**Kick-off: ceiling-mounted digital X-ray system**

An imaging company that equips and runs X-ray rooms inside emergency departments wants a new room: a ceiling-mounted tube, a lifting table with a floating top, and an upright detector stand. Its rooms run day and night under many operators and are wiped with disinfectant after every patient. We plan 600 rooms a year.

- **Site:** 5.5 x 4 m, ceiling steel at 2,990 mm. The site supplies M10 ceiling and M12 floor anchors. At most 750 kg in all, 350 kg of it overhead.
- **Tube:** travels of 2.9 m along the room, 1.3 m across and 1.4 m vertically; the long one takes at most 15 s. Swivel 150 degrees and beam tilt 110 degrees, each way. Focus to detector: 1,100 mm at any table height up to 820 mm, and 1,800 mm at the stand.
- **Table:** top from 570 mm or lower to 820 mm or higher, at least 2,100 x 650 mm, floating 500 mm lengthwise and 110 mm crosswise, each way. Patients: 330 kg at rest, 280 kg while lifting, 180 kg with the top run out. It takes detectors of 384 x 460 x 15 mm.
- **Stand:** 430 x 430 mm field, centre from 350 to 1,600 mm, with the tube following on a level beam. The face turns from upright to flat, carries 25 kg and absorbs no more than 0.75 mm of aluminium.
- **Hard use:** 200 N on the tube's handle, 700 N on a foot control, 300 N on a patient grip.
- **Supply:** 230 V, 900 W for the movements. The generator stands elsewhere and feeds the 150 kV tube through two 75 kV cables.
- **Safety:** IEC 60601-1. In a power cut nothing drops, and the head can be lifted by hand. Anyone caught under head, table or stand stops it below 250 N.

We have machining, welding, sheet-metal, coating and electronics shops, and regular suppliers of mouldings, forgings, castings, profiles, printed parts, formed plastics and rubber.

The designer's answer:

### What the ceiling height decides

With the top at 820 mm, the table's detector lies 116 mm lower, at 704 mm. A distance of 1,100 mm then puts the focus at 1,804 mm. The stand wants a level beam down to 350 mm. Both must come from one column under a 2,990 mm ceiling.

| Choice | Option | At the brief's limits | Result |
|---|---|---|---|
| Tube head | Under the column | Raised column ends at 1,898 mm; joint 69 and head 190 above the tilt axis leave the focus at 1,687 mm | Too low |
| | Beside it, on a cranked arm | Focus at 2,099 mm | Chosen |
| Column | Three sections | 1,400 / 2 + 260 overlap = 960 mm each; the raised collimator hangs at about 1.69 m | People walk into it |
| | Four sections, 830 mm basic length | Collimator at about 1.82 m | Chosen |
| Table lift | One telescopic pillar | 366 mm closed, 250 stroke, so 116 mm overlap; 180 kg run out 500 mm is 883 N m, or 7.6 kN on its guides | Loses |
| | Scissor | 642 mm between supports at 820 mm height; 2.5 kN on two rollers | Chosen |
| Stand lift | Motor alone | About 60 kg to hold, 590 N, resting on the brakes in a power cut | Loses |
| | Counterweight | 246 x 380 x 85 mm of steel, 62 kg | Chosen |

### Two pairs of rails from one profile

Two 4,300 mm rails hang from eight shoes. A bridge of two 2,200 mm rails rolls in them, and the carriage rolls in the bridge. All four share one 78 x 95 mm section. That is 13 m a room and 7,800 m a year, which pays for a die. The front truck grips its rail from both sides and the rear one floats, so the rails need not be exactly parallel.

About 190 kg moves lengthwise. At 1 m/s² it needs 190 N, plus some 40 N of rolling drag; the belt drive gives 380 N. At 300 mm/s that is 114 W from a 150 W motor. A hand push to 0.5 m/s stores 24 J, and each end has two 20 J buffers. With the carriage run out past a long rail, one of them takes nearly all of it, so stronger buffers must be worked out. The 40 mm idlers bend the belt backward, so it needs high-flex cords.

### A head that floats

The arm sets the head 180 mm aside. The tilt axis passes through the head's estimated centre of mass, so the tilt motor mainly turns inertia.

- **Lift:** the hanging parts weigh about 62 kg, 610 N. A spring motor of 50 N m on an 80 mm drum radius balances 625 N. The gearmotor adds 72 / 0.08 = 900 N. Its brake slips at 16 N m, 200 N at the head, so a hand can lift it without power. Load and safety ropes end on separate pins.
- **Swivel and tilt:** a 2 kg filter 225 mm from the tilt axis asks 4.4 N m of 28. The head, 42 kg at 0.30 m, puts 124 N m on the swivel. Over 60 mm between bearing load centres that is 2.1 kN each, modest for 35 x 62 mm angular-contact bearings.
- **Column:** rollers on eccentrics are set against opposite flanks of hardened bars, which takes out play. I estimate 1.7 kN on the worst roller against 3.2 kN static, still to be tested.

A 430 mm square field at 1,000 mm has its corners 17 degrees off the central ray. At 98 mm from the focus that needs 60 mm clear; the window has 60.5.

### A table that goes low under a heavy patient

The scissor has four 15 mm steel arms, 860 mm between pins. At the bottom, the actuator moves 0.49 mm per millimetre of lift. A 280 kg patient and about 130 kg of table weigh 4.0 kN, so it pushes 8.2 kN of its 12. Its screw locks itself. It cannot pull, so the top sinks by weight alone. Lifting even the empty top off a person takes 1.3 kN, so a way to raise it without power is still to be designed.

Two cross slides carry the top on rollers, with magnet brakes for both directions. A pedal lands on a stop bar 84 mm from its tip: 700 N there is 59 N m, or 137 of 235 MPa in its 4 mm S235 plate.

### A stand that patients hang on

Two cheeks reach through the column's slots to the tilt shaft. The grip's furthest point is 0.35 m from the pivot, so 300 N gives 105 N m; the detector adds about 48. The self-locking worm drive gives 200 N m. Three 300 N rail brakes hold the height.

The face is a sandwich of 3 mm polycarbonate, 14 mm foam and 1 mm laminate, with no metal in the field. It bears on the detector's rails.

### Materials and processes for 600 rooms

| Pieces | Material | Process and what it asks |
|---|---|---|
| Ceiling and bridge rails, column sections, stand posts, cross slides | Aluminium 6063 | Extruded, sawn, drilled; constant section |
| Carriage plates | Aluminium 6061 | Cut flat, drilled |
| Tube housing, caps, joint housings | Aluminium 6061 | Machined from tube or bar; smooth seal faces |
| Swivel arm | Aluminium A356 | Sand-cast, machined; draft and risers on heavy places |
| Scissor arms, tilt brackets | Steel S355 | Laser-cut, reamed |
| Table base, deck, stand cheeks | Steel S235 | Cut, welded |
| Table covers, stand's rear covers | Steel DC01 | Laser-cut, folded |
| Carriage cover, hose duct | ABS V0 | Vacuum-formed; draft, large radii |
| Console shell | PC-ABS V0 | Moulded; draft, cored bosses |
| Wipers | Acetal | Cut from sheet |
| Guide bars | Stainless 420 | Drawn channel, hardened |

Motors, brakes, load pins, bearings, tube insert, collimator, detectors and grids are bought.

### Hoses, leads and the stop loop

High-voltage cables and leads run in 48 mm hoses. Two spring balancers store the loops that the ceiling travels need. Four identical node boards, in bridge, carriage, table and stand, feed drives and brakes through relays. A stop button opens the loop for all four, so the drives lose power and the brakes fall in.

### Hanging it, and reaching it later

1. Hang the shoes, lift in the rails and clamp them.
2. Roll in the bridge, then the carriage with its nested column; fit the end stops.
3. Add cover, balancer plate and hose balancers, swivel, arm, tilt joint, tube, collimator and console.
4. Anchor the table base; add scissor, deck and covers, then slide on the top.
5. Anchor the stand; add counterweight, carriage and detector.

The bridge's boxes open downward for service in place. The console face peels off its foam tape to reach the key board.

### Check against the brief

- **Site:** met, with about 4.7 x 3.0 m swept. The ceiling's hose balancer takes M6 screws, for which the site has no anchors, so it hangs on an 8 mm steel plate on two of the site's M10.
- **Mass:** to be weighed; estimates are 650 kg in all and 250 kg overhead.
- **Tube travels:** met; 3,280, 1,490 and 1,710 mm, the long one in about 11 s. Over the table the controller stops the lift sooner.
- **Swivel and tilt:** met; -165/+180 and ±125 degrees.
- **Distances:** met; up to 1,395 mm with the top at 820, and a cam locks 1,800 mm at the stand.
- **Table height, size and float:** met; 515 to 915 mm, 2,400 x 750 mm, ±600 and ±130 mm.
- **Patient loads:** missed for patients seated on the top's end. None may sit there as a point load. People will all the same, so edge rails, rollers and scissor must be worked out and tested for the brief's patients seated there; stronger ones add weight. For patients lying down: to be tested, above all with the top run out.
- **Table detector:** met; the nest takes it either way round.
- **Stand field and height:** met; 430 x 430 mm, 300 to 1,800 mm.
- **Level beam at the stand:** met; it reaches down to 341 mm. With column sections of 810 mm it would end at 421 mm, and lower views would need a tilted beam. Each of the four is 20 mm longer: 421 - 4 x 20 = 341 mm, so that 350 is reached short of the column's end stop.
- **Face turned flat:** met. With the centre below 410 mm, face and grips would not clear the floor as they turn, so from lower down the controller raises it to 410 mm, turns it there and lowers it again. Flat, its grips reach less than 200 mm below the tilt shaft, which leaves 300 - 200 = 100 mm above the floor at the lowest.
- **25 kg on the face, 0.75 mm absorption:** to be tested.
- **Handle, 200 N:** strength to be tested. Pulled straight forward at mid-handle, it asks 36 N m of the swivel's 45 N m brake; pushed sideways, 0.445 m from the swivel's axis, 89, and the brake slips to spare the gear.
- **Foot control, 700 N:** to be tested; the plate holds by the sum above, but its rod and lugs carry load too. IEC 60601-1 asks 1,350 N on a 30 mm circle: 69 mm out, that is 93 N m and 216 MPa. This margin is too thin, so the plate must be thicker or the stop bar nearer the tip.
- **Grip, 300 N:** the tilt drive holds it; the grip itself is to be tested.
- **230 V, 900 W:** to be tested. Motor ratings add up to 1,110 W, so the controller must not run them all at once.
- **Two 75 kV cables:** met; two 75 kV sockets.
- **Power cut, 250 N trapping limit, IEC 60601-1:** to be tested. Trips are set at 100 N under the head and 200 N at the table's load pin, which is 98 N under its lowered top and 163 N under its raised one, and 200 N under the stand lift; a 20 N mat guards the stand's tilt. If the lift's spring breaks, the brake holds only 200 of the hanging 610 N; what catches the rest must be settled.
- **Day and night, disinfectant:** to be tested. Ropes, hoses and rollers need an endurance run, and polycarbonate, ABS and PC-ABS a soak under stress, as some disinfectants crack them. The buyer has yet to name the life and the disinfectants.

A gap to watch is at the turned collimator: its corner reaches 158 mm of the 240 to the column's axis, and the wiper ring at the fixed section's foot takes 79, so about 3 mm remains. Sag and tolerances have to be added up against it; if they use it up, the arm must stand further ahead of the swivel.

The model that follows does not yet have a table proved for people sitting on its end, and that holds up its release.

design.py (build123d, millimetres) builds the pieces and their assembly, and ends with product, the parts list, where each made piece names the folder of its shop programs. Its other words: bodies: what moves as one, the first standing still; joins: how the copies of a body hold; joints: a tree, each at 0 in the pose drawn; stops: copies that meet at the end of a range; loops: pins that close a linkage; couples: gears, screws, belts and cables; followers: pushed along until they touch; springs: their two ends; cables: drawn only; order: each copy with the way it comes from, and how far; show: about six seconds of the product at work; stands: false if it is held, hung or bolted down; mounted: what a wall, door or bench holds; part_of: the larger machine; carries: the load of its use; yearly: how many are made in a year; spec: the ratings, loads, sizes and flows of such a product; drives: what moves each axis; tools: tool points with their payload. Part 1 of 8:

FILE: design.py
"""Ceiling-mounted digital X-ray room: tube suspension, lifting table and upright stand."""
import math
from contextlib import contextmanager
from functools import cache
from typing import NamedTuple

from build123d import *


X, Y, Z = Vector(1, 0, 0), Vector(0, 1, 0), Vector(0, 0, 1)
CUT, SIDES, HALF_TURN = Mode.SUBTRACT, (-1, 1), Rot(0, 0, 180)
TURNS = (Location(), HALF_TURN)


def facing(at, way, across=None):
    """A place whose z points along way."""
    return Plane(origin=at, z_dir=way, x_dir=across or (Y if abs(Vector(way).X) > 0.9 else X - Vector(way) * Vector(way).X)).location


def ring_of(count, radius, start=0):
    """Points evenly spaced on a circle."""
    return [(radius * math.cos(a := math.radians(start + 360 * k / count)), radius * math.sin(a)) for k in range(count)]


def grid_of(us, vs):
    return [(u, v) for u in us for v in vs]


def both(size):
    return -size, size


class Screws(NamedTuple):
    """A pattern of like screws. Each place lies under a head, with the shank toward -z; grip is what they clamp."""
    standard: str
    d: float
    length: float
    grip: float
    places: tuple

    def moved(self, *frames):
        return self._replace(places=tuple(frame * at for frame in frames for at in self.places))

    def seen_from(self, frame):
        return self.moved(frame.inverse())


def screws(standard, d, length, grip, way, points):
    return Screws(standard, d, length, grip, tuple(facing(point, -Vector(way)) for point in points))


# ---- Standard parts ----
CAP, BUTTON, SUNK, GRUB, TAPPING = "ISO4762", "ISO7380", "ISO10642", "ISO4026", "TAPPING"
PITCH = {3: 0.5, 4: 0.7, 5: 0.8, 6: 1, 8: 1.25, 10: 1.5, 12: 1.75, 16: 2}
CLEARANCE = {2.9: 3.4, 3: 3.4, 4: 4.5, 4.2: 4.5, 5: 5.5, 6: 6.6, 8: 9, 10: 11, 12: 13.5}
PILOT = {2.9: 2.3, 4.2: 3.3}
HEAD_D = {2.9: 5.5, 3: 5.5, 4: 7, 4.2: 8, 5: 8.5, 6: 10, 8: 13, 10: 16, 12: 18}
NUT_H, THIN_NUT_H = {4: 3.2, 6: 5.2, 10: 8.4, 12: 10.8}, {10: 5, 12: 6}
WASHER = {4: (4.3, 9, 0.8), 6: (6.4, 12, 1.6), 10: (10.5, 20, 2), 12: (13, 24, 2.5)}
DOWEL_PRESS, STUD_PLAY = 0.03, 0.02  # by how much their holes are reamed under and over
HEX_KEY = {3: 2.5, 4: 3, 5: 4, 6: 5, 8: 6, 10: 8, 12: 10}
# stud rollers: diameter, width, shoulder, thread, pitch, stud length
KR30, KR22, KR16, SECTION_ROLLER = (30, 14, 0.6, 12, 1.5, 25), (22, 12, 0.6, 10, 1, 23), (16, 11, 0.6, 6, 1, 16), (18, 6, 0.4, 8, 1.25, 8)
PLAIN_SHANK = {6: 8, 10: 11, 12: 12}
GUIDE_PLAY, GLIDE_D, GLIDE_L, GLIDE_PAD = 0.2, 8, 25, 3  # side rollers and glide screws are set this far from their tracks
WIRE_SENSOR, WIRE_OUTLET = (80, 50, 80), (40, 0, 75)
WIRE_SENSOR_SCREWS = lambda grip: screws(CAP, 5, grip + 8, grip, Z, [(x, 0, -grip) for x in both(25)])
BUFFER_D, BUFFER_H = 20, 10
BRAKE_L, BRAKE_W, BRAKE_H, BRAKE_PITCH, BRAKE_HOLE = 70, 26, 28, 30, 19  # drawn applied; its pole floats 1 mm on springs
MOTOR_D, MOTOR_L, MOTOR_PCD, MOTOR_PILOT, MOTOR_SHAFT, MOTOR_KEY, MOTOR_REACH = 62, 170, 50, 32, 14, 5, 44  # travel gearmotor
# A travel drive is drawn on its motor's face: it runs along x, and the face that its belt follows lies toward +y
PINION_R, BELT_W, BELT_T, BELT_GAP, BELT_Z = 30 * 5 / math.tau, 20, 3, 3, MOTOR_REACH - 10  # AT5, 30 teeth; the belt has high-flex cords, since the idlers bend it backward
MOTOR_DROP, IDLER_R, IDLER_X, BELT_CLAMP = 43, 20, 47, (44, 24, 8)
IDLER_Y = MOTOR_DROP - BELT_GAP - BELT_T - IDLER_R
IDLER_STUDS = lambda plate: screws(CAP, 8, 10, 0, -Z, [(x, IDLER_Y, plate) for x in both(IDLER_X)])
BELT_CLAMP_SCREWS = screws(SUNK, 4, 16, BELT_CLAMP[2], -Z, [(BELT_CLAMP[0] - 18, y, BELT_CLAMP[2]) for y in both(7)])
BELT_END_SCREW = screws(SUNK, 5, 20, 10, -X, [(BELT_CLAMP[0] + 10, 0, BELT_CLAMP[2] / 2)])
SHEAVE_R, SHEAVE_W, ROPE_D, ROPE_GAUGE = 45, 28, 4, 12
SHEAVE_FOOT, SHEAVE_T, SHEAVE_RISE = 40, 5, 50
SHEAVE_SCREWS = screws(CAP, 6, 16, SHEAVE_T, -Z, [(SHEAVE_W / 2 + SHEAVE_FOOT - 10, y, SHEAVE_T) for y in both(18)])
SHEAVE_BOLT = screws(CAP, 10, 50, SHEAVE_W + 2 * SHEAVE_T, -X, [(SHEAVE_W / 2 + SHEAVE_T, 0, SHEAVE_RISE)])
LOAD_PIN_HEAD = (19, 18)  # across its flats, and its height
SHAFT_D, SHAFT_PLAY, KEY_W, KEY_H, KEY_SINK = 25, 0.05, 8, 7, 4  # DIN 6885 key
FLANGE_BOLTS, FLANGE_T, FLANGE_H = 75, 9, 25  # UFL005 flange bearing
GEAR_BOX, GEAR_W, GEAR_BOLTS = 110, 90, (86, 70)  # hollow-shaft gearmotors
SUPPLY, SUPPLY_BOLTS = (215, 115, 50), (150, 50)
BOARD, BOARD_BOLTS, BOARD_T, STANDOFF_H = (130, 104), (120, 94), 1.6, 8
BOARD_PLUGS = {"supply": (-42, -41), "bus": (-16, -41), "inputs": (14, -41), **{f"drive {k + 1}": (26 * k - 39, 41) for k in range(4)}, "brake 1": (56, -11), "brake 2": (56, 11)}
SOCKET_TOP, PLUG_TOP = (STANDOFF_H + BOARD_T + h for h in (11, 20))
MAINS_IN, SUPPLY_OUT = (SUPPLY[0] / 2 - 8, -35, 20), (SUPPLY[0] / 2 - 8, 35, 20)
SKIN_T, MOULD_DRAFT = 1.5, 1.5
HOSE_D, SHORT_SPACER, LONG_SPACER = 48, 50, 83
GROMMET_HOLE, CORD_HOLE = 24, 16
SLOT_RAIL_L, SLOT_RAIL_H, SLOT_RAIL_W, SLOT_BACK, SLOT_SPAN, GRID_TAB, GRID_TAB_L = 562, 84, 16, 4, 516, 260, 8.5
TRAY_SLOT, CHAMBER_SLOT, GRID_SLOT = (10, 12.4), (50, 57), (64, 68.4)
CASSETTE_W = SLOT_SPAN - 2 * SLOT_BACK - 0.5
SLOT_RAILS = [turn * Pos(SLOT_SPAN / 2, 0) for turn in TURNS]
# The tray runs on telescopic slides 27 x 12.7 x 550
RUNNER_H, RUNNER_W, RUNNER_L, RUNNER_LUG, RUNNER_Z, TRAY_TRAVEL = 27, 12.7, 550, 10, 31, 520
RUNNER_SCREWS = screws(SUNK, 4, 8, SLOT_BACK, -X, [(0, y, RUNNER_Z) for y in (-180, 0, 180)])
TRAY_SCREWS = screws(BUTTON, 4, 6, 2, X, [(-SLOT_BACK - RUNNER_W - 2, y, RUNNER_Z) for y in (-200, 0, 200)])
RUNNERS = [Pos(0, 0, RUNNER_Z) * Rot(0, turn, 0) * Pos(SLOT_SPAN / 2, 0, -RUNNER_Z) for turn in (0, 180)]
# A ball plunger in each rail drops into a notch of the grid, and a rib on the grid lets it in one way up only
PLUNGER, PLUNGER_L, BALL_D, BALL_STROKE, GRID_NOTCH, GRID_KEY = facing((-10, 0, GRID_SLOT[1] - 0.2), Z), 14, 3.5, 1, 1, (225, 231, 4)
BALL_Z = GRID_SLOT[1] - 0.4 - GRID_NOTCH + BALL_D / 2 / math.sin(math.radians(60)) - PLUNGER.position.Z
SLOT_RAIL_SCREWS = lambda grip: screws(BUTTON, 4, 2 * grip + 4, grip, -X, [(grip, y, (CHAMBER_SLOT[1] + GRID_SLOT[0]) / 2) for y in both(220)])
SLOT_END_SCREWS = lambda s, grip: screws(SUNK, 4, 12, grip, Y * -s, [(-7, s * (SLOT_RAIL_L / 2 + grip), z) for z in (6, SLOT_RAIL_H - 4.5)])
CHAMBER_SCREWS = lambda grip: screws(BUTTON if grip < 3 else SUNK, 3, 8, grip, -Y, [(x, SLOT_RAIL_L / 2 + grip, sum(CHAMBER_SLOT) / 2) for x in both(246)])
MOTOR_SCREWS = lambda grip, length: screws(CAP, 5, length, grip, -Z, [(x, y, grip) for x, y in ring_of(4, MOTOR_PCD / 2, 45)])
PINION_SCREW = screws(GRUB, 5, 8, 0, Y, [(0, -MOTOR_SHAFT / 2 - 10, 18)])
FLANGE_SCREWS = screws(CAP, 8, 16, FLANGE_T, -Z, [(x, 0, FLANGE_T) for x in both(FLANGE_BOLTS / 2)])
COLLAR_SCREW = screws(GRUB, 5, 5, 0, Y, [(0, -SHAFT_D / 2 - 5, FLANGE_H - 4.5)])
GEAR_SCREWS = lambda grip: screws(CAP, 8, 25, grip, Z, [(x, y, -grip) for x, y in grid_of(both(GEAR_BOLTS[0] / 2), both(GEAR_BOLTS[1] / 2))])
HUB_SCREW = lambda z: screws(GRUB, 6, 8, 0, Y, [(0, -SHAFT_D / 2 - 8, z)])
BRAKE_BACK_SCREWS = screws(CAP, 5, 16, 8, Z, [(x, 0, -8) for x in both(BRAKE_PITCH / 2)])
BRAKE_SIDE_SCREWS = screws(CAP, 5, 35, BRAKE_W, -Y, [(x, BRAKE_W / 2, BRAKE_HOLE) for x in both(BRAKE_PITCH / 2)])
SUPPLY_SCREWS = lambda grip: screws(*((BUTTON, 4, 8) if grip < 5 else (SUNK, 4, 16)), grip, Z, [(x, y, -grip) for x, y in grid_of(both(SUPPLY_BOLTS[0] / 2), both(SUPPLY_BOLTS[1] / 2))])
BOARD_POSTS = grid_of(both(BOARD_BOLTS[0] / 2), both(BOARD_BOLTS[1] / 2))
BOARD_SCREWS = screws(BUTTON, 3, 6, BOARD_T, -Z, [(x, y, STANDOFF_H + BOARD_T) for x, y in BOARD_POSTS])
EARTH_SCREW = screws(BUTTON, 4, 6, 0, -Z, [(SUPPLY[0] / 2 + 16, -35, 0)])  # beside each supply
BOARD_SEATS = screws(CAP, 3, 6, 0, -Z, [(x, y, 0) for x, y in BOARD_POSTS])

# ---- Ceiling suspension ----
CEILING = 2990
# The rail's section: u runs inward from the outer face, v up from the underside.
RAIL_H, LIP_W, LIP_T, WEB_U, RIB_U, RIB_V, RIB_T = 95, 78, 8, 48, 74, 38.4, 10
ROLLER_V, ROLLER_U, SIDE_U, BELT_U = LIP_T + KR30[0] / 2, 80, LIP_W + KR16[0] / 2 + GUIDE_PLAY, 58
FOOT_U = 38  # the outer face of the rail's foot
LONG_L, LONG_SPAN, SHOE_PITCH, SHOE_L, SHOE_H = 4300, 1040, 1330, 50, 25
BRIDGE_L, BRIDGE_SPAN, BRIDGE_Y, BRIDGE_DROP = 2200, 620, -145, 105
X_TRAVEL, Y_TRAVEL, Z_TRAVEL = 3280, 1490, 1710
X_POSE, Y_POSE, Z_POSE = 260, 465, 430  # from the middle of the travel; Z from the top
RAILS = Pos(-280, -270, CEILING - SHOE_H - RAIL_H)
LONG_RAILS = [RAILS * turn * Pos(0, -LONG_SPAN / 2) for turn in TURNS]
SHOES = [(k - 1.5) * SHOE_PITCH for k in range(4)]
SHOE_U, RAIL_CLAMP_U, RAIL_CLAMP_V = (-38, 126), (RIB_U - 8, RIB_U + 28), RAIL_H - 2 * LIP_T  # the anchors stand beside the rail, where a key reaches them
SHOE_HOOK_U, SHOE_HOOK_T, SHOE_RELIEF = (-12, 4.4), 6.5, 0.4
CEILING_BOLTS = screws(CAP, 10, 40, 14, Z, [(0, u, RAIL_H + 11) for u in (SHOE_U[0] + 13, SHOE_U[1] - 13)])
RAIL_CLAMP_SCREWS = screws(SUNK, 8, 30, RAIL_H - RAIL_CLAMP_V, Z, [(x, RIB_U + 12, RAIL_CLAMP_V) for x in both(12)])
STOP_L, TRUCK_ROLLER_X, CARRIAGE_ROLLER_Y = 42, 380, 250
RAIL_BUFFER_D, RAIL_BUFFER_H = 25, 25  # its steel face spreads the roller's blow
STOP_SCREWS = screws(SUNK, 6, 20, LIP_T, Z, [(RAIL_BUFFER_H + x, 63, 0) for x in (18, 34)])
STOP_PLACES = lambda reach: [Pos(reach, 0), Pos(-reach, 126) * HALF_TURN]
X_STOPS, Y_STOPS = STOP_PLACES(X_TRAVEL / 2 + TRUCK_ROLLER_X + KR30[0] / 2), STOP_PLACES(Y_TRAVEL / 2 + CARRIAGE_ROLLER_Y + KR30[0] / 2)
X_STRIP_L, X_STRIP_T, Y_STRIP_L = 1700, 4, 1600
BELT_CLAMPS = lambda rail: [facing((s * (rail / 2 - BELT_CLAMP[0]), BELT_U, 0), -Z, X * s) for s in SIDES]
X_STRIP_SCREWS = screws(SUNK, 4, 10, X_STRIP_T, -Y, [(k * 800, WEB_U + X_STRIP_T, 64) for k in range(-1, 2)])
X_STRIPS = [Pos(x, 0) for x in both(X_STRIP_L / 2 + 0.5)]
Y_STRIP_SCREWS = screws(SUNK, 4, 12, 3, -Y, [(k * 770, RIB_U + 3, RIB_V + 6) for k in range(-1, 2)])
PARK_CAM_X, CAM_L, CAM_T, CAM_SLOT = (-936, 1753), 100, 4, 10  # these two cams park the tube beyond the table's end and beside the stand
CAM_SCREWS = screws(BUTTON, 5, 10, CAM_T, -Y, [(x, WEB_U + CAM_T, 58) for x in both(32)])
PULLEY_X, PULLEY_U, PULLEY_V, PULLEY_D = 2110, 108, 52, 30
PULLEY_SCREWS = screws(BUTTON, 5, 10, 4, -Y, [(x, WEB_U + 4, 73) for x in both(20)])

BRIDGE = RAILS * Pos(X_POSE, 0, -BRIDGE_DROP)
BRIDGE_RAILS = [Pos(s * BRIDGE_SPAN / 2, BRIDGE_Y) * Rot(0, 0, 90 * s) for s in SIDES]
TRUCK_T, TRUCK_L, TRUCK_EAR, TRUCK_W, TRUCK_H = 8, 810, 40, 90, 88
TRUCKS = [turn * Pos(0, ROLLER_U - LONG_SPAN / 2, RAIL_H) for turn in TURNS]
TRUCK_SCREWS = screws(CAP, 8, 20, TRUCK_T, -Z, [(x, y, TRUCK_T) for x, y in grid_of(both(BRIDGE_SPAN / 2 - 26), (45, 75))])
TRUCK_ROLLERS = [facing((x, 0, BRIDGE_DROP - RAIL_H + ROLLER_V), -Y) for x in both(TRUCK_ROLLER_X)]
# The front truck grips its rail's foot from both sides; the rear one floats on its rail, so the rails' spacing need not be exact
TRUCK_GUIDES = [Pos(x, u - ROLLER_U, TRUCK_T) for x, u in grid_of(both(TRUCK_L / 2 + 24), (SIDE_U, LIP_W + FOOT_U - SIDE_U))]
X_BRAKE, BELT_CLIP = (facing((0, y, BRIDGE_DROP - RAIL_H + 64), way) for y, way in ((0, -Y), (TRUCK_T, Y)))
DETENT_X, DETENT_SWITCH_L = 130, 33
DETENT_SWITCH = facing((DETENT_X, TRUCK_T, BRIDGE_DROP - RAIL_H + 70), Y)
TIE_T, TIE_H, TIE_W = 4, 25, 85
TIES = [Pos(0, BRIDGE_Y) * turn * Pos(0, -BRIDGE_L / 2) for turn in TURNS]
TIE_SCREWS = screws(SUNK, 5, 16, TIE_T, Y, [(s * (BRIDGE_SPAN / 2 - u), -TIE_T, v) for s in SIDES for u, v in ((25, 89.5), (43, 13))])
X_MOTOR = facing((387, LONG_SPAN / 2 - BELT_U - BELT_Z, BRIDGE_DROP - MOTOR_DROP), Y, -X)
MOTOR_BRACKET_T = 8
MOTOR_BRACKET_SCREWS = screws(CAP, 5, 16, MOTOR_BRACKET_T, -X, [(BRIDGE_SPAN / 2 + MOTOR_BRACKET_T, X_MOTOR.position.Y + y, z) for y, z in ((55, 36), (55, 64), (76, 50))])
BOX_T, BOX_W, BOX_H, DRIVE_BOX_L, TERMINAL_BOX_L = 2, 185, 138, 515, 320
# Both boxes hang by a side wall and open downward, so that they are serviced in place
DRIVE_BOX = Pos(BRIDGE_SPAN / 2, 85, 163) * Rot(180, 0, 0)
TERMINAL_BOX = Pos(-BRIDGE_SPAN / 2, 185, 88) * Rot(0, 180, 0)
BOX_SCREWS = lambda half, z: screws(CAP, 6, 8, BOX_T, -X, [(BOX_T, y, z) for y in both(half)])
DRIVE_BOX_SCREWS, TERMINAL_BOX_SCREWS = BOX_SCREWS(130, 98), BOX_SCREWS(130, 33)
DRIVE_BOX_INLETS, TERMINAL_BOX_INLET = [facing((140, -DRIVE_BOX_L / 2, 38), Y), facing((0, 200, 33), X)], facing((160, TERMINAL_BOX_L / 2, 26), -Y)
BOX_GLANDS = [facing((x, TERMINAL_BOX_L / 2, 83), Y) for x in (45, 140)]
LID_TABS, LID_TAB_W, LID_TAB_H = (20, BOX_W - 20), 20, 22
LID_SCREWS = lambda length: Screws(TAPPING, 4.2, 9.5, BOX_T, tuple(facing((x, s * length / 2, BOX_H - 13), Y * s) for x, s in grid_of(LID_TABS, SIDES)))
BRIDGE_BOARD, BRIDGE_SUPPLY = Pos(BOX_W / 2, 90, BOX_T) * HALF_TURN, Pos(BOX_W / 2, 0, BOX_T) * Rot(0, 0, 90)

# The carriage's zero is the top of the column.
FRAME_T, FRAME_X, FRAME_FRONT, FRAME_REAR, FLOOR_Z, FLOOR_FRONT = 12, BRIDGE_SPAN / 2 - ROLLER_U, -130, 340, -352, -88
LIP_Z = 19
CARRIAGE = BRIDGE * Pos(0, BRIDGE_Y + Y_POSE, -LIP_Z)
FRAME_SCREWS = lambda s: screws(CAP, 6, 25, FRAME_T, X * -s, [(s * FRAME_X, y, z + FRAME_T / 2) for z, front in ((0, FRAME_FRONT), (FLOOR_Z, FLOOR_FRONT)) for y in (front + 25, 60, 275)])
CARRIAGE_ROLLERS = lambda s: [facing((s * FRAME_X, y, LIP_Z + ROLLER_V), X * s) for y in both(CARRIAGE_ROLLER_Y)]
CARRIAGE_GUIDES = lambda s: [Pos(s * (BRIDGE_SPAN / 2 - SIDE_U), y, LIP_Z - 2) for y in both(CARRIAGE_ROLLER_Y + 55)]
FRAME_TOP = 62
Y_BRAKE = facing((RIB_U + 3 + BRAKE_H - BRIDGE_SPAN / 2, 0, FRAME_TOP + BRAKE_W / 2), -X, -Y)
Y_MOTOR = facing((FRAME_X - FRAME_T, -200, LIP_Z - MOTOR_DROP), X)
DRUM_R, DRUM_W, DRUM_SHAFT_L, DRUM_KEY_L, SPRING_D, SPRING_W = 80, 64, 506, 420, 200, 150
DRUM, DRUM_HOLES, ROPE_ANCHOR = facing((0, 200, -160), X, Y), (25, 50), DRUM_W / 2 - 8
DRUM_SCREW = screws(GRUB, 6, 8, 0, Y, [(0, -SHAFT_D / 2 - 8, DRUM_W / 2 + 8)])
SPRING_MOTOR, LIFT_MOTOR = DRUM * Pos(0, 0, FRAME_T - FRAME_X), DRUM * Pos(0, 0, FRAME_X - FRAME_T) * Rot(0, 180, 0)
DRUM_BEARINGS = [DRUM * Pos(0, 0, -FRAME_X) * Rot(0, 180, 0), DRUM * Pos(0, 0, FRAME_X)]
ROPE_SHEAVE = Pos(0, SHEAVE_R, FRAME_T)
# The swivel motor's coiled lead hangs from a gland in the deck (EN 62444)
LEAD_GLAND, LEAD_GLAND_D, LEAD_GLAND_PITCH, LEAD_GLAND_L = Pos(0, -25, FRAME_T), 12, 1.5, 8
CARRIAGE_BOARD, Y_SENSOR = Pos(110, 215, FRAME_T), Pos(-120, 0, FRAME_T) * Rot(0, 0, 90)
WIRE_HOOK = (-Y_SENSOR.position.X, TIE_W - 10)  # in the rear end tie
COVER_T, COVER_W, COVER_TOP, COVER_FRONT, COVER_REAR, COVER_KNEE, COVER_CHIN, COVER_R, COVER_BULGE, COVER_DRAFT = 3, 612, 34, -425, 500, -150, -105, 42, 1200, 3
RAIL_NOTCH = (FRAME_X - 14, BRIDGE_SPAN / 2 - 32, LIP_Z - BELT_CLAMP[2] - 3)
COVER_SCREWS = screws(BUTTON, 6, 12, COVER_T, Z, [(x, y, FLOOR_Z - COVER_T) for x, y in grid_of(both(170), (-40, 290))])
SWIVEL_Y, SWIVEL_Z, SWIVEL_D, SWIVEL_L, SWIVEL_NECK = 320, -70, 150, 110, 40
HOSE_SWIVEL = facing((FRAME_X, SWIVEL_Y, SWIVEL_Z), X)
HOSE_ARM_T, HOSE_ARM_DROP, HOSE_CLAMP_RISE = 4, 115, 55
HOSE_IN, HOSE_OUT, HOSE_Z, HOSE_BRACKET_T, BRACKET_FRONT = 110, 30, FRAME_T - HOSE_CLAMP_RISE, 6, 276
REAR_CLAMP = facing((0, 455, FRAME_T), -Z)
HOSE_BRACKETS = [Pos(x, 0) for x in (HOSE_IN, HOSE_OUT)]
BALANCER_D, BALANCER_W, BALANCER_FOOT, BALANCER_X, BALANCER_Y = 100, 40, 4, -185, 570
BALANCER_SCREWS = lambda length: screws(CAP, 6, length, BALANCER_FOOT, Z, [(0, y, -BALANCER_FOOT) for y in both(BALANCER_W / 2 + 9)])
BALANCER_PLATE = (40, 140, 8)  # it hangs the ceiling's balancer from the site's M10 anchors
BALANCER_ANCHORS = screws(CAP, 10, 40, BALANCER_PLATE[2], Z, [(0, y, -BALANCER_PLATE[2]) for y in both(55)])
HEAD_BALANCER, PLATE_MOUNT = Pos(BALANCER_X, BALANCER_Y, FRAME_T), Pos(-330, 1150, CEILING)
CEILING_BALANCER = PLATE_MOUNT * Pos(0, 0, -BALANCER_PLATE[2])
REAR_SLOTS = [(x, HOSE_Z - HOSE_D / 2 - 1) for x in (HOSE_IN, HOSE_OUT)] + [(BALANCER_X, FRAME_T - 2)]
HOSE_BRACKET_SCREWS = screws(CAP, 6, 16, HOSE_BRACKET_T, -Z, [(x, BRACKET_FRONT + 16, FRAME_T + HOSE_BRACKET_T) for x in both(14)])
SWIVEL_BOLT = screws(CAP, 10, 130, SWIVEL_L + HOSE_ARM_T, -X, [(FRAME_X + SWIVEL_L + HOSE_ARM_T, SWIVEL_Y, SWIVEL_Z)])
CARRIAGE_CLAMP = facing((FRAME_X + SWIVEL_L + 55, SWIVEL_Y, SWIVEL_Z - HOSE_ARM_DROP), X, Y)
CLAMP_SCREW = lambda grip: screws(BUTTON, 6, 12 if grip < 5 else 16, grip, Z, [(0, 0, -grip)])

SECTION_R, SECTION_STEP, SECTION_L, SECTION_WALL, WIPER_T = 77.5, 12.5, 830, 4, 6
SECTION_RIB = (11, 9, 9, 11)
# Each guide bar takes two pairs of rollers on eccentrics. The two of a pair are set against opposite flanks, through a hole in the bar, so that a stage has no play
SECTION_ROLLERS_Z, ROLLER_PAIR, ROLLER_THROW, SETTING_HOLE_Z, GUIDE_BAR = (-20, -245), 22, 0.5, -300, (22, 8, 1.9)
ROLLER_SET = math.degrees(math.asin((GUIDE_BAR[0] - 2 * GUIDE_BAR[2] - SECTION_ROLLER[0]) / 2 / ROLLER_THROW))
SEAT_WALL, SEAT_PLAY, SETTING_HOLE, WIPER_GAP = 3.5, 0.6, 8, 1  # the bars are bonded on a mandrel, which holds them parallel in their seats
RADIUS = [SECTION_R - k * SECTION_STEP for k in range(4)]
SECTIONS = [CARRIAGE * Pos(0, 0, -k * Z_POSE / 3 - min(k, 1) * WIPER_T) * Rot(0, 0, 30 + 60 * k) for k in range(4)]
LENGTH = [SECTION_L + max(k - 1, 0) * WIPER_T for k in range(4)]
COLUMN_SCREWS = screws(CAP, 6, 30, FRAME_T, -Z, [(x, y, FRAME_T) for x, y in ring_of(3, SECTION_R - 5.5)])
WIPER_SCREWS = lambda k: screws(SUNK, 4, 16, WIPER_T, Z, [(x, y, -WIPER_T) for x, y in ring_of(3, RADIUS[k] - 4.5)])
ROLLER_ROW = lambda k: [(z + s * ROLLER_PAIR * n, 1 - 2 * n) for z, s in zip((SECTION_ROLLERS_Z[0], SECTION_ROLLERS_Z[1] - (k - 1) * WIPER_T), SIDES) for n in (0, 1)]
SECTION_ROLLERS = lambda k: [facing((x * RADIUS[k], y * RADIUS[k], z - ROLLER_THROW), (x, y, 0), Z) * Rot(0, 0, flank * ROLLER_SET) for x, y in ring_of(3, 1) for z, flank in ROLLER_ROW(k)]
# The load rope and the safety rope each end on a thimble and a pin of their own, which lie between the guides
ROPE_PINS, ROPE_PIN_D, ROPE_PIN_END, THIMBLE_R, THIMBLE_W = [Rot(0, 0, 150) * facing((0, 0, z), X) for z in (-45, -95)], 12, 3, 13, 7
CLIP_GROOVE, CLIP_D, CLIP_T = 8, 16, 1  # DIN 6799
# Each middle section hangs by a pulley in its foot on a thin rope, whose ends are fast to its two neighbours
SYNC_ANGLE, SYNC_R, SYNC_RISE, SYNC_ROPE, EYELET_D, EYELET_Z, ROPE_TAB_T, ROPE_TAB_W = 146, 9.5, 3.75, 1.2, 6, -30, 3, 10
SYNC_PULLEY = lambda k: Rot(0, 0, SYNC_ANGLE) * facing((RADIUS[k] - SECTION_WALL - 0.1, 0, 30 - LENGTH[k]), -X)
SYNC_LEG = lambda k: (SYNC_PULLEY(k) * Pos(SYNC_R, 0, SYNC_RISE)).position
EYELET = lambda k: Rot(0, 0, SYNC_ANGLE - 60) * facing((RADIUS[k], 0, EYELET_Z), X)
DECK_ANCHOR, TAB_ANCHOR = (tuple(SYNC_LEG(k).rotate(Axis.Z, angle))[:2] for k, angle in ((1, 90), (2, 60)))
ROPE_TAB_SCREW = screws(SUNK, 4, 12, ROPE_TAB_T + WASHER[4][2], -Z, [(*ring_of(3, RADIUS[1] - 4.5)[2], ROPE_TAB_T + WASHER[4][2])])

# Swivel and angulation share one joint, which hangs from z = 0
JOINT_D, JOINT_FLANGE_T, JOINT_L, JOINT_OUT, JOINT_BEARING, JOINT_BEARINGS_Z = 104, 10, 56, 69, (35, 62, 14), (-34, -56)
JOINT_MOTOR_D, JOINT_MOTOR_L, JOINT_MOTOR_SHAFT, JOINT_MOTOR_KEY, JOINT_PILOT, JOINT_SPIGOT = 52, 150, 14, 5, 28, 30
JOINT_MOUNT_SCREWS = screws(SUNK, 6, 25, JOINT_FLANGE_T, Z, [(x, y, -JOINT_FLANGE_T) for x, y in ring_of(3, RADIUS[3] - 5.5)])
JOINT_MOTOR_SCREWS = screws(SUNK, 4, 16, JOINT_FLANGE_T, Z, [(x, y, -JOINT_FLANGE_T) for x, y in ring_of(4, 20, 45)])
JOINT_HOUSING_SCREWS = screws(CAP, 6, 45, 36, Z, [(x, y, -JOINT_FLANGE_T - 36) for x, y in ring_of(6, 44, 30)])
JOINT_OUT_SCREWS = lambda standard, grip, length: screws(standard, 8, length, grip, Z, [(x, y, -JOINT_OUT - grip) for x, y in ring_of(4, 28, 45)])
# A pin in the housing meets pins in the moving link: at the swivel's two ends, and 3 degrees past the angulation's
SWIVEL_RANGE, ANGLE_RANGE, STOP_PIN_D, STOP_PIN_L, STOP_PIN_OUT, STOP_R = (-165, 180), (-125, 125), 6, 30, 11, 46
STOP_ANGLE = 2 * math.degrees(math.asin(STOP_PIN_D / 2 / STOP_R))
FIXED_STOP = facing((STOP_R, 0, -JOINT_L), -Z)
MOVING_STOP = lambda turn: Rot(0, 0, -turn - math.copysign(STOP_ANGLE, turn)) * Pos(STOP_R, 0, -JOINT_OUT)
SWIVEL_JOINT = SECTIONS[3] * Pos(0, 0, -LENGTH[3])
ARM_AHEAD = 10  # of the swivel axis, so that the turned collimator passes the fixed section
SWIVEL_CLOCK = Pos(0, ARM_AHEAD) * Rot(0, 0, SWIVEL_JOINT.orientation.Z)
ARM = Pos(SWIVEL_JOINT.position) * Pos(0, -ARM_AHEAD, -JOINT_OUT)
ARM_X, ARM_Z, ARM_W, ARM_POST, ARM_FOOT, ARM_PAD, ARM_RIM, ARM_DRAFT, ARM_COVER_T = 180, 222, 98, 90, 24, 42, 12, 1.5, 2
ARM_FOOT_SCREWS = JOINT_OUT_SCREWS(CAP, 14, 25).moved(SWIVEL_CLOCK * Pos(0, 0, JOINT_OUT))
ARM_STOP = SWIVEL_CLOCK * Pos(0, 0, JOINT_OUT) * MOVING_STOP(SWIVEL_RANGE[1])
ANGLE_JOINT = facing((ARM_X, -ARM_W / 2, ARM_Z), Y) * Rot(0, 0, 90)
ARM_POCKET = (ARM_X - ARM_POST / 2 + ARM_RIM, ARM_X + ARM_POST / 2 - ARM_RIM), (-8, ARM_Z - 62)
ARM_COVER_SCREWS = lambda s: screws(BUTTON, 3, 8, ARM_COVER_T, Y * -s, [(ARM_X + x, s * (ARM_W / 2 + ARM_COVER_T), z) for x, z in grid_of(both(ARM_POST / 2 - 6.5), (20, ARM_Z - 80))])
MOTOR_CAP_L = 66
MOTOR_CAP_SCREWS = screws(CAP, 4, 12, 4, -Z, [(x, y, 4) for x, y in ring_of(3, 43, 60)])
MOTOR_CAP = ANGLE_JOINT * Pos(0, 0, ARM_W)

# The head's zero is the focal spot.
RING_X, RING_T, RING_HALF, RING_SLIT, PLATE_T, PLATE_W, PLATE_Z = 70, 20, 100, 5, 12, 242, (-126, 122)
FOCUS_RISE = 48  # above the angulation axis, which passes through the head's centre of mass
HEAD = ARM * Pos(ARM_X, -ARM_W / 2 - JOINT_OUT - PLATE_T - RING_HALF, ARM_Z + FOCUS_RISE)
HEAD_JOINT = HEAD.inverse() * ARM * ANGLE_JOINT
HEAD_PLATE_SCREWS = JOINT_OUT_SCREWS(SUNK, PLATE_T, 20).moved(HEAD_JOINT)
HEAD_STOPS = [HEAD_JOINT * MOVING_STOP(turn) for turn in both(ANGLE_RANGE[1] + 3)]
RING_SCREWS = lambda s: screws(CAP, 6, 25, PLATE_T, Y * -s, [(x, s * (RING_HALF + PLATE_T), z) for x, z in grid_of(both(RING_X), (-72, 62))])
RING_LUG, RING_LUG_H = 20, 18
RING_CLAMP_SCREWS = screws(CAP, 6, 35, RING_LUG, Y, [(0, -RING_LUG, z) for z in both(RING_HALF + 8)])
TUBE_EARTH = screws(BUTTON, 4, 6, 0, -Z, [(0, -38, RING_HALF - 4)])  # the housing is left bare under the rings
TUBE_D, TUBE_WALL, TUBE_STOCK, TUBE_L, CAP_T, CAP_SPIGOT, LEAD_T = 170, 5, 6, 450, 22, 28, 2  # the wall is bored to size for the caps
TUBE_CAPS = [facing((s * TUBE_L / 2, 0, 0), X * s, Z) for s in SIDES]
TUBE_CAP_SCREWS = Screws(SUNK, 4, 12, TUBE_WALL, tuple(facing((x * TUBE_D / 2, y * TUBE_D / 2, -9), (x, y, 0), Z) for x, y in ring_of(3, 1)))
SOCKET_X, SOCKET_RISE = 165, 25
SOCKETS = [facing((x, 0, 0), (0, math.cos(math.radians(SOCKET_RISE)), math.sin(math.radians(SOCKET_RISE))), X * math.copysign(1, x)) for x in both(SOCKET_X)]
# Each opening has a welded boss (outside diameter, bore, radius of its face), on which a flange is screwed down over an O-ring (bore, cord)
HORN, PORT_BOSS, STATOR_BOSS = (70, 42, 98), (100, 64, 93), (30, 16, 92)
SOCKET_SEAL, WINDOW_SEAL, STATOR_SEAL, SEAL_DEPTH, SEAL_WIDTH = (46, 2.5), (66, 2.5), (18, 2), 0.76, 1.36  # the groove's sizes are in cords
SEAL_SEAT = lambda seal, boss: Pos(0, 0, boss[2] + SEAL_DEPTH * seal[1] / 2)
SOCKET_D, SOCKET_TIP, SOCKET_FLANGE_T, COLLAR_IN = 36, -20, 8, 60  # 80 mm of creepage under oil lie between the tip and the collar
PLUG_D, PLUG_TIP, ELBOW_D, ELBOW_R, ELBOW_L = 26, -5, 24, 133, 32  # its cable leaves along the tube, clear of the column
SOCKET_SCREWS = screws(CAP, 4, 16, SOCKET_FLANGE_T, -Z, [(x, y, HORN[2] + SOCKET_FLANGE_T) for x, y in ring_of(4, 30, 45)])
# The port passes the corners of a 430 x 430 field at 1000 mm, 17 degrees off the central ray
PORT, WINDOW_IN, WINDOW_WALL, WINDOW_FILTER, WINDOW_FLANGE_T, BEAM_MOUTH = facing((0, 0, 0), -Z), 69, 1.5, 2.5, 5, 74
WINDOW_SCREWS = screws(SUNK, 4, 12, WINDOW_FLANGE_T, -Z, [(x, y, PORT_BOSS[2] + WINDOW_FLANGE_T) for x, y in ring_of(4, 41.5, 45)])
STATOR_SOCKET, STATOR_PITCH, STATOR_SOCKET_H = Pos(100, 0), 1.5, 26  # it and the fill plug lie in the stator's shadow
OIL_HOLE, OIL_HOLE_X, BAFFLE_D = 6, -58, 20
THERMOSTAT = facing((150, 0, 0), (0, -math.cos(math.radians(30)), -math.sin(math.radians(30))))
FILL_PLUG, BELLOWS, CAP_FLOOR = STATOR_SOCKET * Rot(30, 0, 0) * Pos(0, 0, TUBE_D / 2), (120, 36), 8
CAP_INSIDE, CAP_SEAL = facing((0, 0, CAP_T - CAP_FLOOR), -Z), (155, 3)
# Each cap carries an insulating disc on three pillars. The anode's stem and the stator are screwed to one, and the cathode's neck floats in the other
INSERT_NECK, NECK_BUSH, NECK_BUSH_BORE, INSERT_DISC_T, PILLAR_L, PILLAR_POINTS, STEM_PIN = 60, 66, 58.5, 10, 70, ring_of(3, 70.5), (4, 10)
INSERT_DISC = Pos(0, 0, -CAP_SPIGOT - PILLAR_L - INSERT_DISC_T)  # on its cap
INSERT_DISC_X = TUBE_L / 2 + INSERT_DISC.position.Z
PILLAR_SEATS = screws(CAP, 5, 10, 0, Z, [(x, y, -CAP_SPIGOT) for x, y in PILLAR_POINTS])
PILLAR_SCREWS = screws(CAP, 5, 20, INSERT_DISC_T, Z, [(x, y, 0) for x, y in PILLAR_POINTS])
STATOR_SCREWS = screws(CAP, 5, 20, INSERT_DISC_T, -Z, [(x, y, INSERT_DISC_T) for x, y in ring_of(3, 62, 60)])
ANODE_SCREW = screws(CAP, 8, 20, INSERT_DISC_T, -Z, [(0, 0, INSERT_DISC_T)])
COLLIMATOR, COLLIMATOR_TOP, COLLIMATOR_RANGE = (236, 230, 145), -128, both(45)
NECK_R, NECK_H, NECK_STOP = 45, 16, (62, 8)
COLLIMATOR_SCREWS = lambda s: screws(CAP, 6, 25, PLATE_T, Y * -s, [(x, s * (RING_HALF + PLATE_T), -114) for x in both(62)])
HOOD_T, HOOD_TOP, HOOD_SKIRT, HOOD_R = 2, 142, -56, 12  # the skirt is as long as the brake allows
HOOD_SCREWS = lambda s: screws(BUTTON, 4, 10, HOOD_T, X * -s, [(s * (PLATE_W / 2 + HOOD_T), y, z) for y, z in grid_of(both(RING_HALF + PLATE_T / 2), (-40, 105))])
HOOD_GLAND, HEAD_CLAMP = Pos(-46, 0, HOOD_TOP), Pos(98, 0, HOOD_TOP) * Rot(0, 0, -60)
SPACER_POINTS, HANDLE_POINTS = grid_of(both(95), (-20, 90)), [(x, -92) for x in both(95)]
CONSOLE_D, CONSOLE_T, FACE_T = 50, 3, 3
CONSOLE = facing((0, -RING_HALF - PLATE_T - SHORT_SPACER, 0), -Y)
CONSOLE_W, CONSOLE_TOP, CONSOLE_WAIST, CONSOLE_HIP, CONSOLE_CHIN = 250, 118, -20, (143, -53), -89
DISPLAY, DISPLAY_Y = (130, 98), 34  # 16.5 cm across
KEYS = [(-104, 84), (-104, 60), (-104, 36), (-84, 60), (-104, 12), (-84, 12), (-104, -28), (-84, -28), (100, 20), (100, -20), (84, -50), (0, -54)]
KEY_D, KEY_BOARD_Z = 10, 36
KEY_BOARD_POSTS = [(s * x, y) for x, y in ((84, 78), (88, 36), (92, -6), (62, -50)) for s in SIDES] + [(0, -36), (0, 20)]
KEY_BOARD_PLUGS = {"bus": (0, 40), "release keys": (20, 30), "display": (40, 60)}
CONSOLE_SCREWS = screws(BUTTON, 5, 10, CONSOLE_T, -Z, [(x, y, CONSOLE_T) for x, y in SPACER_POINTS])
KEY_BOARD_SCREWS = screws(TAPPING, 2.9, 9.5, BOARD_T, -Z, [(x, y, KEY_BOARD_Z + BOARD_T) for x, y in KEY_BOARD_POSTS])
HANDLE_T, HANDLE_BAR, HANDLE_CORNER, HANDLE_LOW = 20, 34, (208, -170), -260
HANDLE_Z, HANDLE_POST_D, SENSOR_L = 33, 25, 25
HANDLE_SENSOR, SENSOR_STUD = Pos(0, 0, HANDLE_Z - SENSOR_L), screws(CAP, 8, 12, 0, -Z, [(0, 0, 0)])
HANDLE_POSTS = [Pos(x, y) for x, y in HANDLE_POINTS]
HANDLE_SCREW = screws(SUNK, 8, 35, HANDLE_T, -Z, [(0, 0, HANDLE_Z + HANDLE_T)])
HANDLE_POST_SCREW = screws(CAP, 8, 25, PLATE_T, Z, [(0, 0, -SHORT_SPACER - PLATE_T)])
RELEASE_KEYS = [(-124, -82), (70, -100), (124, -82)]

# ---- Table ----
TABLE = Pos(18, -20, 0)
TOP_L, TOP_W, TOP_HEIGHTS, TOP_POSE = 2400, 750, (515, 915), (47, 20, 790)
TOP_TRAVEL, CROSS_TRAVEL, BUCKY_TRAVEL = 600, 130, 227
BASE_T, SKIN_R, PLINTH, PLINTH_Z = 12, 3, (500, 165), (4, 275)  # covers by half length and half depth
SKIRT, SKIRT_Z, MIDDLE, MIDDLE_H, APRON, APRON_Z, APRON_SAG, SKIRT_LIP, SKIRT_REST = (508, 185), (135, 350), (517.5, 205), 251, (600, 235), (-93, 34), 63, 16, 101
# The middle cover hangs loose on four long shoulder screws behind the apron. It lands on the lower cover, 120 mm above a pressed pedal, and the deck goes on down alone
HANG_D, HANG_L, HANG_X, HANG_Y = 8, 90, 470, 194
DECK_T, DECK_DROP = 8, 192
DECK = TABLE * Pos(0, 0, TOP_POSE[2] - DECK_DROP)
TABLE_ANCHORS = grid_of(both(465), both(55))  # for the site's M12 floor anchors
# The scissor
ARM_L, ARM_T, ARM_END, ARM_WAIST, INNER_Y, OUTER_Y, PIVOT_X, THRUST_AT, THRUST_D = 860, 15, 19, 38, 93.5, 109, -420, 60, 30
TRACK, BASE_TRACK_X, DECK_TRACK_L, TRACK_RACE = (45, 25, 5), (80, 430), 1010, (16, 2)
DECK_RIB_X, DECK_RIB_H, DECK_TRACK_Y = (-250, 480), 12, OUTER_Y + ARM_T / 2 + 1
PIN_RISE = TRACK[2] + TRACK_RACE[1] + KR30[0] / 2
LOW_PIN, HIGH_PIN = BASE_T + PIN_RISE, DECK.position.Z - PIN_RISE
SCISSOR_ANGLE = math.degrees(math.asin((HIGH_PIN - LOW_PIN) / ARM_L))
OUTER_SCISSOR, INNER_SCISSOR = TABLE * Pos(PIVOT_X, 0, LOW_PIN) * Rot(0, -SCISSOR_ANGLE, 0), TABLE * Pos(PIVOT_X, 0, HIGH_PIN) * Rot(0, SCISSOR_ANGLE, 0)
SHOULDER_D, SHOULDER_L, BUSH_D, TIE_TUBE, MIDDLE_TUBE = 16, 16, 18, (40, 4), (50, 4)
OUTER_TIES, MIDDLE_TIES, INNER_TIES = (90, 770), (200, 540), (725, 800)  # they take the roll, and lie clear of the actuator at every height
THRUST_SCREWS = Screws(CAP, 12, 40, ARM_T, tuple(facing((THRUST_AT, s * (INNER_Y + ARM_T / 2), 0), Y * s) for s in SIDES))
CLEVIS, CLEVIS_GAP, CLEVIS_T = (30, 50), 32, 12
ACTUATOR_REACH = (INNER_SCISSOR * Pos(THRUST_AT, 0)).position - (TABLE * Pos(CLEVIS[0], 0, CLEVIS[1])).position
ACTUATOR, ACTUATOR_CASE_L = TABLE * facing((CLEVIS[0], 0, CLEVIS[1]), ACTUATOR_REACH, Y), 420
CLEVIS_BOLT = screws(CAP, 12, 70, CLEVIS_GAP + 2 * CLEVIS_T, Y, [(CLEVIS[0], -CLEVIS_GAP / 2 - CLEVIS_T, CLEVIS[1])])
TABLE_SUPPLY, TABLE_BOARD = Pos(-190, 0, BASE_T), facing((-395, PLINTH[1] - SKIN_T, 212), -Y)  # between the scissor's fixed pivots, where no arm sweeps
CORNER_POST, CORNER_POST_H, CORNER_X = (20, 15), 220, 482
PLINTH_SCREWS = screws(BUTTON, 5, 10, SKIN_T, Y, [(x, -PLINTH[1], z) for x, z in grid_of(both(CORNER_X), (68, 210))])
GUIDE_Y, GUIDE_W, GUIDE_T = 110, 20, 6
INSERT_D, INSERT_L = 5, 4
GUIDE_SCREWS = screws(BUTTON, 4, 6, SKIN_T, X, [(-SKIN_T, 0, z) for z in (50, 240)])

SKIRT_GUIDES = [turn * Pos(PLINTH[0], y) for turn in TURNS for y in both(GUIDE_Y)]
SKIRT_STOP = Screws(CAP, 6, 8, 0, tuple(facing((s * PLINTH[0], 50, SKIRT_REST - 5), X * s) for s in SIDES))
SHOE_SCREWS = screws(BUTTON, 4, 6, SKIN_T, -X, [(SKIRT[0], y, z) for y, z in grid_of(both(60), (SKIRT_Z[0] + 25, SKIRT_Z[1] - 25))])
INSERTS = lambda pattern: [at * Pos(0, 0, -pattern.grip) for at in pattern.places]
HANG_SCREWS = screws(CAP, 6, 11, 0, Z, [(x, y, 0) for x, y in grid_of(both(HANG_X), both(HANG_Y))])
STRAP_T, STRAP_SCREWS = 3, screws(BUTTON, 4, 6, SKIN_T, -X, [(MIDDLE[0], y, -HANG_L - z) for y, z in grid_of(both(14), (12, 42))])
APRON_SCREWS = Screws(BUTTON, 4, 10, SKIN_T, tuple(facing((s * APRON[0], y, DECK_T / 2), X * s) for s in SIDES for y in (-200, -60)))
LOOM_X, LOOM_Y, LOOM_HOLE, STOP_BUTTON_D = (-300, 300, -270), 151, 14, 22.5  # three leads at most share a grommet
STOP_BUTTONS = [facing((-APRON[0], -165, -45), -X), facing((-560, -APRON[1], -45), -Y)]  # one in each apron, at each end of the table
CORD_X, CORD_Z = (-250, -285), 36  # mains and bus
PEDAL_PITCH, PEDAL_T, PEDAL_L, PEDAL_SLOPE, PEDAL_TRAVEL, PEDAL_RISE, PEDAL_ROD, PEDAL_HINGE = 166, 4, 155, 7, 5, 14, 8, (-143, 29)
PEDAL_ROD_SCREW = screws(GRUB, 4, 8, 0, -Z, [(0, 0, PEDAL_ROD / 2 + 8)])
PEDAL_X = [(k - 1.5) * PEDAL_PITCH for k in range(4)]
PEDAL_SPRING, PEDAL_SPRING_Y, PEDAL_SWITCH_Y, TONGUE_Y = (12, 2), -188, (-200, -176), -220
pedal_height = lambda y, angle: PEDAL_HINGE[1] + PEDAL_RISE / math.cos(a := math.radians(PEDAL_SLOPE + angle)) + (y - PEDAL_HINGE[0]) * math.tan(a)
SPRING_SEAT = BASE_T - 3
PEDAL_PIN_Y = (PEDAL_SPRING_Y - PEDAL_HINGE[0] + (PEDAL_RISE - 2) * math.sin(math.radians(PEDAL_SLOPE))) / math.cos(math.radians(PEDAL_SLOPE))
PEDAL_SPRING_L = pedal_height(PEDAL_SPRING_Y - PEDAL_SPRING[0] / 2, 0) - SPRING_SEAT
PEDAL_NOTCH = pedal_height(SKIN_T - PLINTH[1], 0) + PEDAL_T / math.cos(math.radians(PEDAL_SLOPE))  # the springs hold the pedals up against the plinth here
PEDAL_SWITCH_H = pedal_height(PEDAL_SWITCH_Y[0], PEDAL_TRAVEL) - BASE_T - 1  # it senses at 4 mm, and the pedal stops 1 mm above it
PEDAL_STOP = (10, 16)  # the pedals land on its front edge
PEDAL_STOP_Y = PEDAL_HINGE[0] - (pedal_height(PEDAL_HINGE[0], PEDAL_TRAVEL) - BASE_T - PEDAL_STOP[1]) / math.tan(math.radians(PEDAL_SLOPE + PEDAL_TRAVEL))
PEDAL_SWITCH_SCREWS = screws(CAP, 3, 16, 10, -Z, [(40 + x, sum(PEDAL_SWITCH_Y) / 2, BASE_T + 10) for x in both(14)])
PEDAL_PANEL = (362, 80)
PEDAL_PANEL_SCREWS = screws(TAPPING, 4.2, 6.5, SKIN_T, Y, [(x, -PLINTH[1] - SKIN_T, 66) for x in both(PEDAL_PANEL[0] - 10)])

SLIDE_X, SLIDE_W, SLIDE_L, SLIDE_Z, SLIDE_END_T, SLIDE_ROLLER_Y, SLIDE_ROLLER_Z, POST_T = 558, 80, 640, (39, 138), 12, 165, 75, 12
CROSS = DECK * Pos(0, TOP_POSE[1], 0)
SLIDES = [turn * Pos(SLIDE_X, 0) for turn in TURNS]
POST_X, POST_H = SLIDE_X - SLIDE_W / 2 - KR16[0] / 2 - GUIDE_PLAY + POST_T / 2, 112
ROLLER_POSTS = [Pos(x, 0) * turn * Pos(0, SLIDE_ROLLER_Y) for x in both(POST_X - POST_T / 2) for turn in TURNS]
POST_GUIDE = Pos(0, 0, POST_H)  # a side roller on each post runs on the slide's inner face, and takes the yaw
SLIDE_END_SCREWS = screws(SUNK, 6, 25, SLIDE_END_T, Y, [(x, -SLIDE_END_T, z) for x, z in grid_of(both(31), (SLIDE_Z[0] + 9, SLIDE_Z[1] - 9))])
SLIDE_ENDS = [turn * Pos(0, -SLIDE_L / 2) for turn in TURNS]
CROSS_TIE = (590, 20, 12)
SLIDE_BUMPER, POST_RELIEF, POST_RELIEF_R = (12, 28, 10), 8, 6  # the cross tie enters a relief in the posts while the bumpers give
CROSS_TIE_SCREWS = screws(CAP, 8, 20, CROSS_TIE[2], Z, [(x, y, SLIDE_Z[0] - CROSS_TIE[2]) for x, y in grid_of(both(15), both(10))])  # tightened with the slides set to their side rollers
EDGE_H, EDGE_IN, PANEL_W, PANEL_Z, PANEL_SKIN, EDGE_CAP_T, TOP_ROLLER_Z = 52, 333.5, 710, (-15, -1), 2, 4, -32.8
TOP = CROSS * Pos(TOP_POSE[0], 0, DECK_DROP)
# A steel stop in each end of each roller channel carries a soft buffer, which the outer roller meets at the end of the travel
TOP_STOP, TOP_BUFFER, TOP_ROLLER_PITCH, SLIDE_EAR = (16, 10, 25), (24, 10, 20), 24, 66
TOP_STOP_X = TOP_L / 2 - EDGE_CAP_T - TOP_STOP[0]
TOP_ROLLER_X = TOP_STOP_X - TOP_BUFFER[0] - KR22[0] / 2 - TOP_TRAVEL - SLIDE_X
TOP_ROLLERS = lambda hand: [facing((hand * (TOP_ROLLER_X - k * TOP_ROLLER_PITCH), -SLIDE_END_T, DECK_DROP + TOP_ROLLER_Z), -Y) for k in (0, 1)]
TOP_STOP_SCREWS = screws(BUTTON, 5, 16, TOP_STOP[1], Y, [(0, -TOP_STOP[1], z) for z in both(6.5)])
EDGE_CAP_SCREWS = screws(SUNK, 4, 12, EDGE_CAP_T, -X, [(EDGE_CAP_T, TOP_W / 2 - 14, z) for z in (-7, 7 - EDGE_H)])
STRIP_T, RACE = 3, (10, 2)  # the rollers bear on hardened strips
ROLLER_GAP = 1.5  # the rollers' ends stay this far from their channels' floors
EDGE_FLOOR, SLIDE_FLOOR = SLIDE_L / 2 + SLIDE_END_T + KR22[1] + KR22[2] + ROLLER_GAP, POST_X - SLIDE_X + KR30[1] + KR30[2] + ROLLER_GAP
TOP_GLIDE = lambda hand: facing((hand * (9 - SLIDE_EAR), SLIDE_L / 2 - EDGE_FLOOR + GUIDE_PLAY, DECK_DROP + TOP_ROLLER_Z), -Y)
TOP_STOPS = [Pos(s * (TOP_STOP_X + TOP_STOP[0] / 2), EDGE_FLOOR, TOP_ROLLER_Z) for s in SIDES]
TOP_BRAKE = Pos(0, -SLIDE_END_T - BRAKE_W / 2, DECK_DROP - EDGE_H - STRIP_T - BRAKE_H) * HALF_TURN
CROSS_BRAKES = [Pos(x, 172, DECK_T) for x in both(SLIDE_X)]
BUCKY_TRACK, BUCKY_TRACK_Y, BUCKY_TRACK_L, BUCKY_ROLLER_X, BUCKY_Z, BUCKY_T, HANGER = (30, 15, 3.5), 160, 990, 200, 47, 2, (34, 52, 12, 6)
BUCKY, BUCKY_SLOTS = DECK * Pos(0, 0, BUCKY_Z), Pos(0, -10, BUCKY_T)
BUCKY_ROLLER_Z, HANGER_Y = DECK_T + BUCKY_TRACK[2] + KR22[0] / 2, BUCKY_TRACK_Y + BUCKY_TRACK[2] + KR22[1] + KR22[2] + ROLLER_GAP
HANGER_GLIDES = [facing((x, BUCKY_TRACK_Y + BUCKY_TRACK[2] + GUIDE_PLAY, BUCKY_ROLLER_Z - BUCKY_Z), -Y) for x in both(BUCKY_ROLLER_X - 30)]
HANGER_ROLLERS = [facing((x, HANGER_Y, BUCKY_ROLLER_Z - BUCKY_Z), -Y) for x in both(BUCKY_ROLLER_X)]
HANGER_SCREWS = screws(BUTTON, 5, 8, BUCKY_T, -Z, [(x, HANGER_Y + 26, BUCKY_T) for x in both(150)])
BUCKY_BUFFERS = [facing((x, BUCKY_TRACK[2], BUCKY_TRACK[0] / 2), Y) for x in both(BUCKY_ROLLER_X + BUCKY_TRAVEL + KR22[0] / 2 + BUFFER_D / 2)]
BUCKY_BRAKE, BUCKY_STRIP = facing((0, 215, -HANGER[3]), -Z), (570, 25, BUCKY_Z - HANGER[3] - BRAKE_H - DECK_T)
BUCKY_STRIP_SCREWS = screws(SUNK, 5, 12, BUCKY_STRIP[2], -Z, [(x, BUCKY_BRAKE.position.Y, DECK_T + BUCKY_STRIP[2]) for x in both(BUCKY_STRIP[0] / 2 - 15)])
BUCKY_KEY, BUCKY_INLET = Pos(0, -320), facing((0, BUCKY_SLOTS.position.Y + SLOT_RAIL_L / 2, 36), Y)
BEZEL_T, DETECTOR, NEST_T = 3, (460, 384, 15), 5  # ISO 4090 cassette size
RELEASE_BAR_SCREWS = screws(BUTTON, 5, 8, BUCKY_T, -Z, [(x, -275, BUCKY_T) for x in both(150)])

# ---- Upright stand; its zero is the middle of the column's front at the floor ----
STAND = Pos(-2455, -855, 0)
STAND_H, STAND_W, POST_D, STAND_D, REAR_W, SLOT_Y, FOOT_T, POST_TOP, POST_R, REAR_R = 2080, 390, 130, 235, 300, (90, 102), 10, 1955, (38, 26), 35
POST_L = POST_TOP - FOOT_T
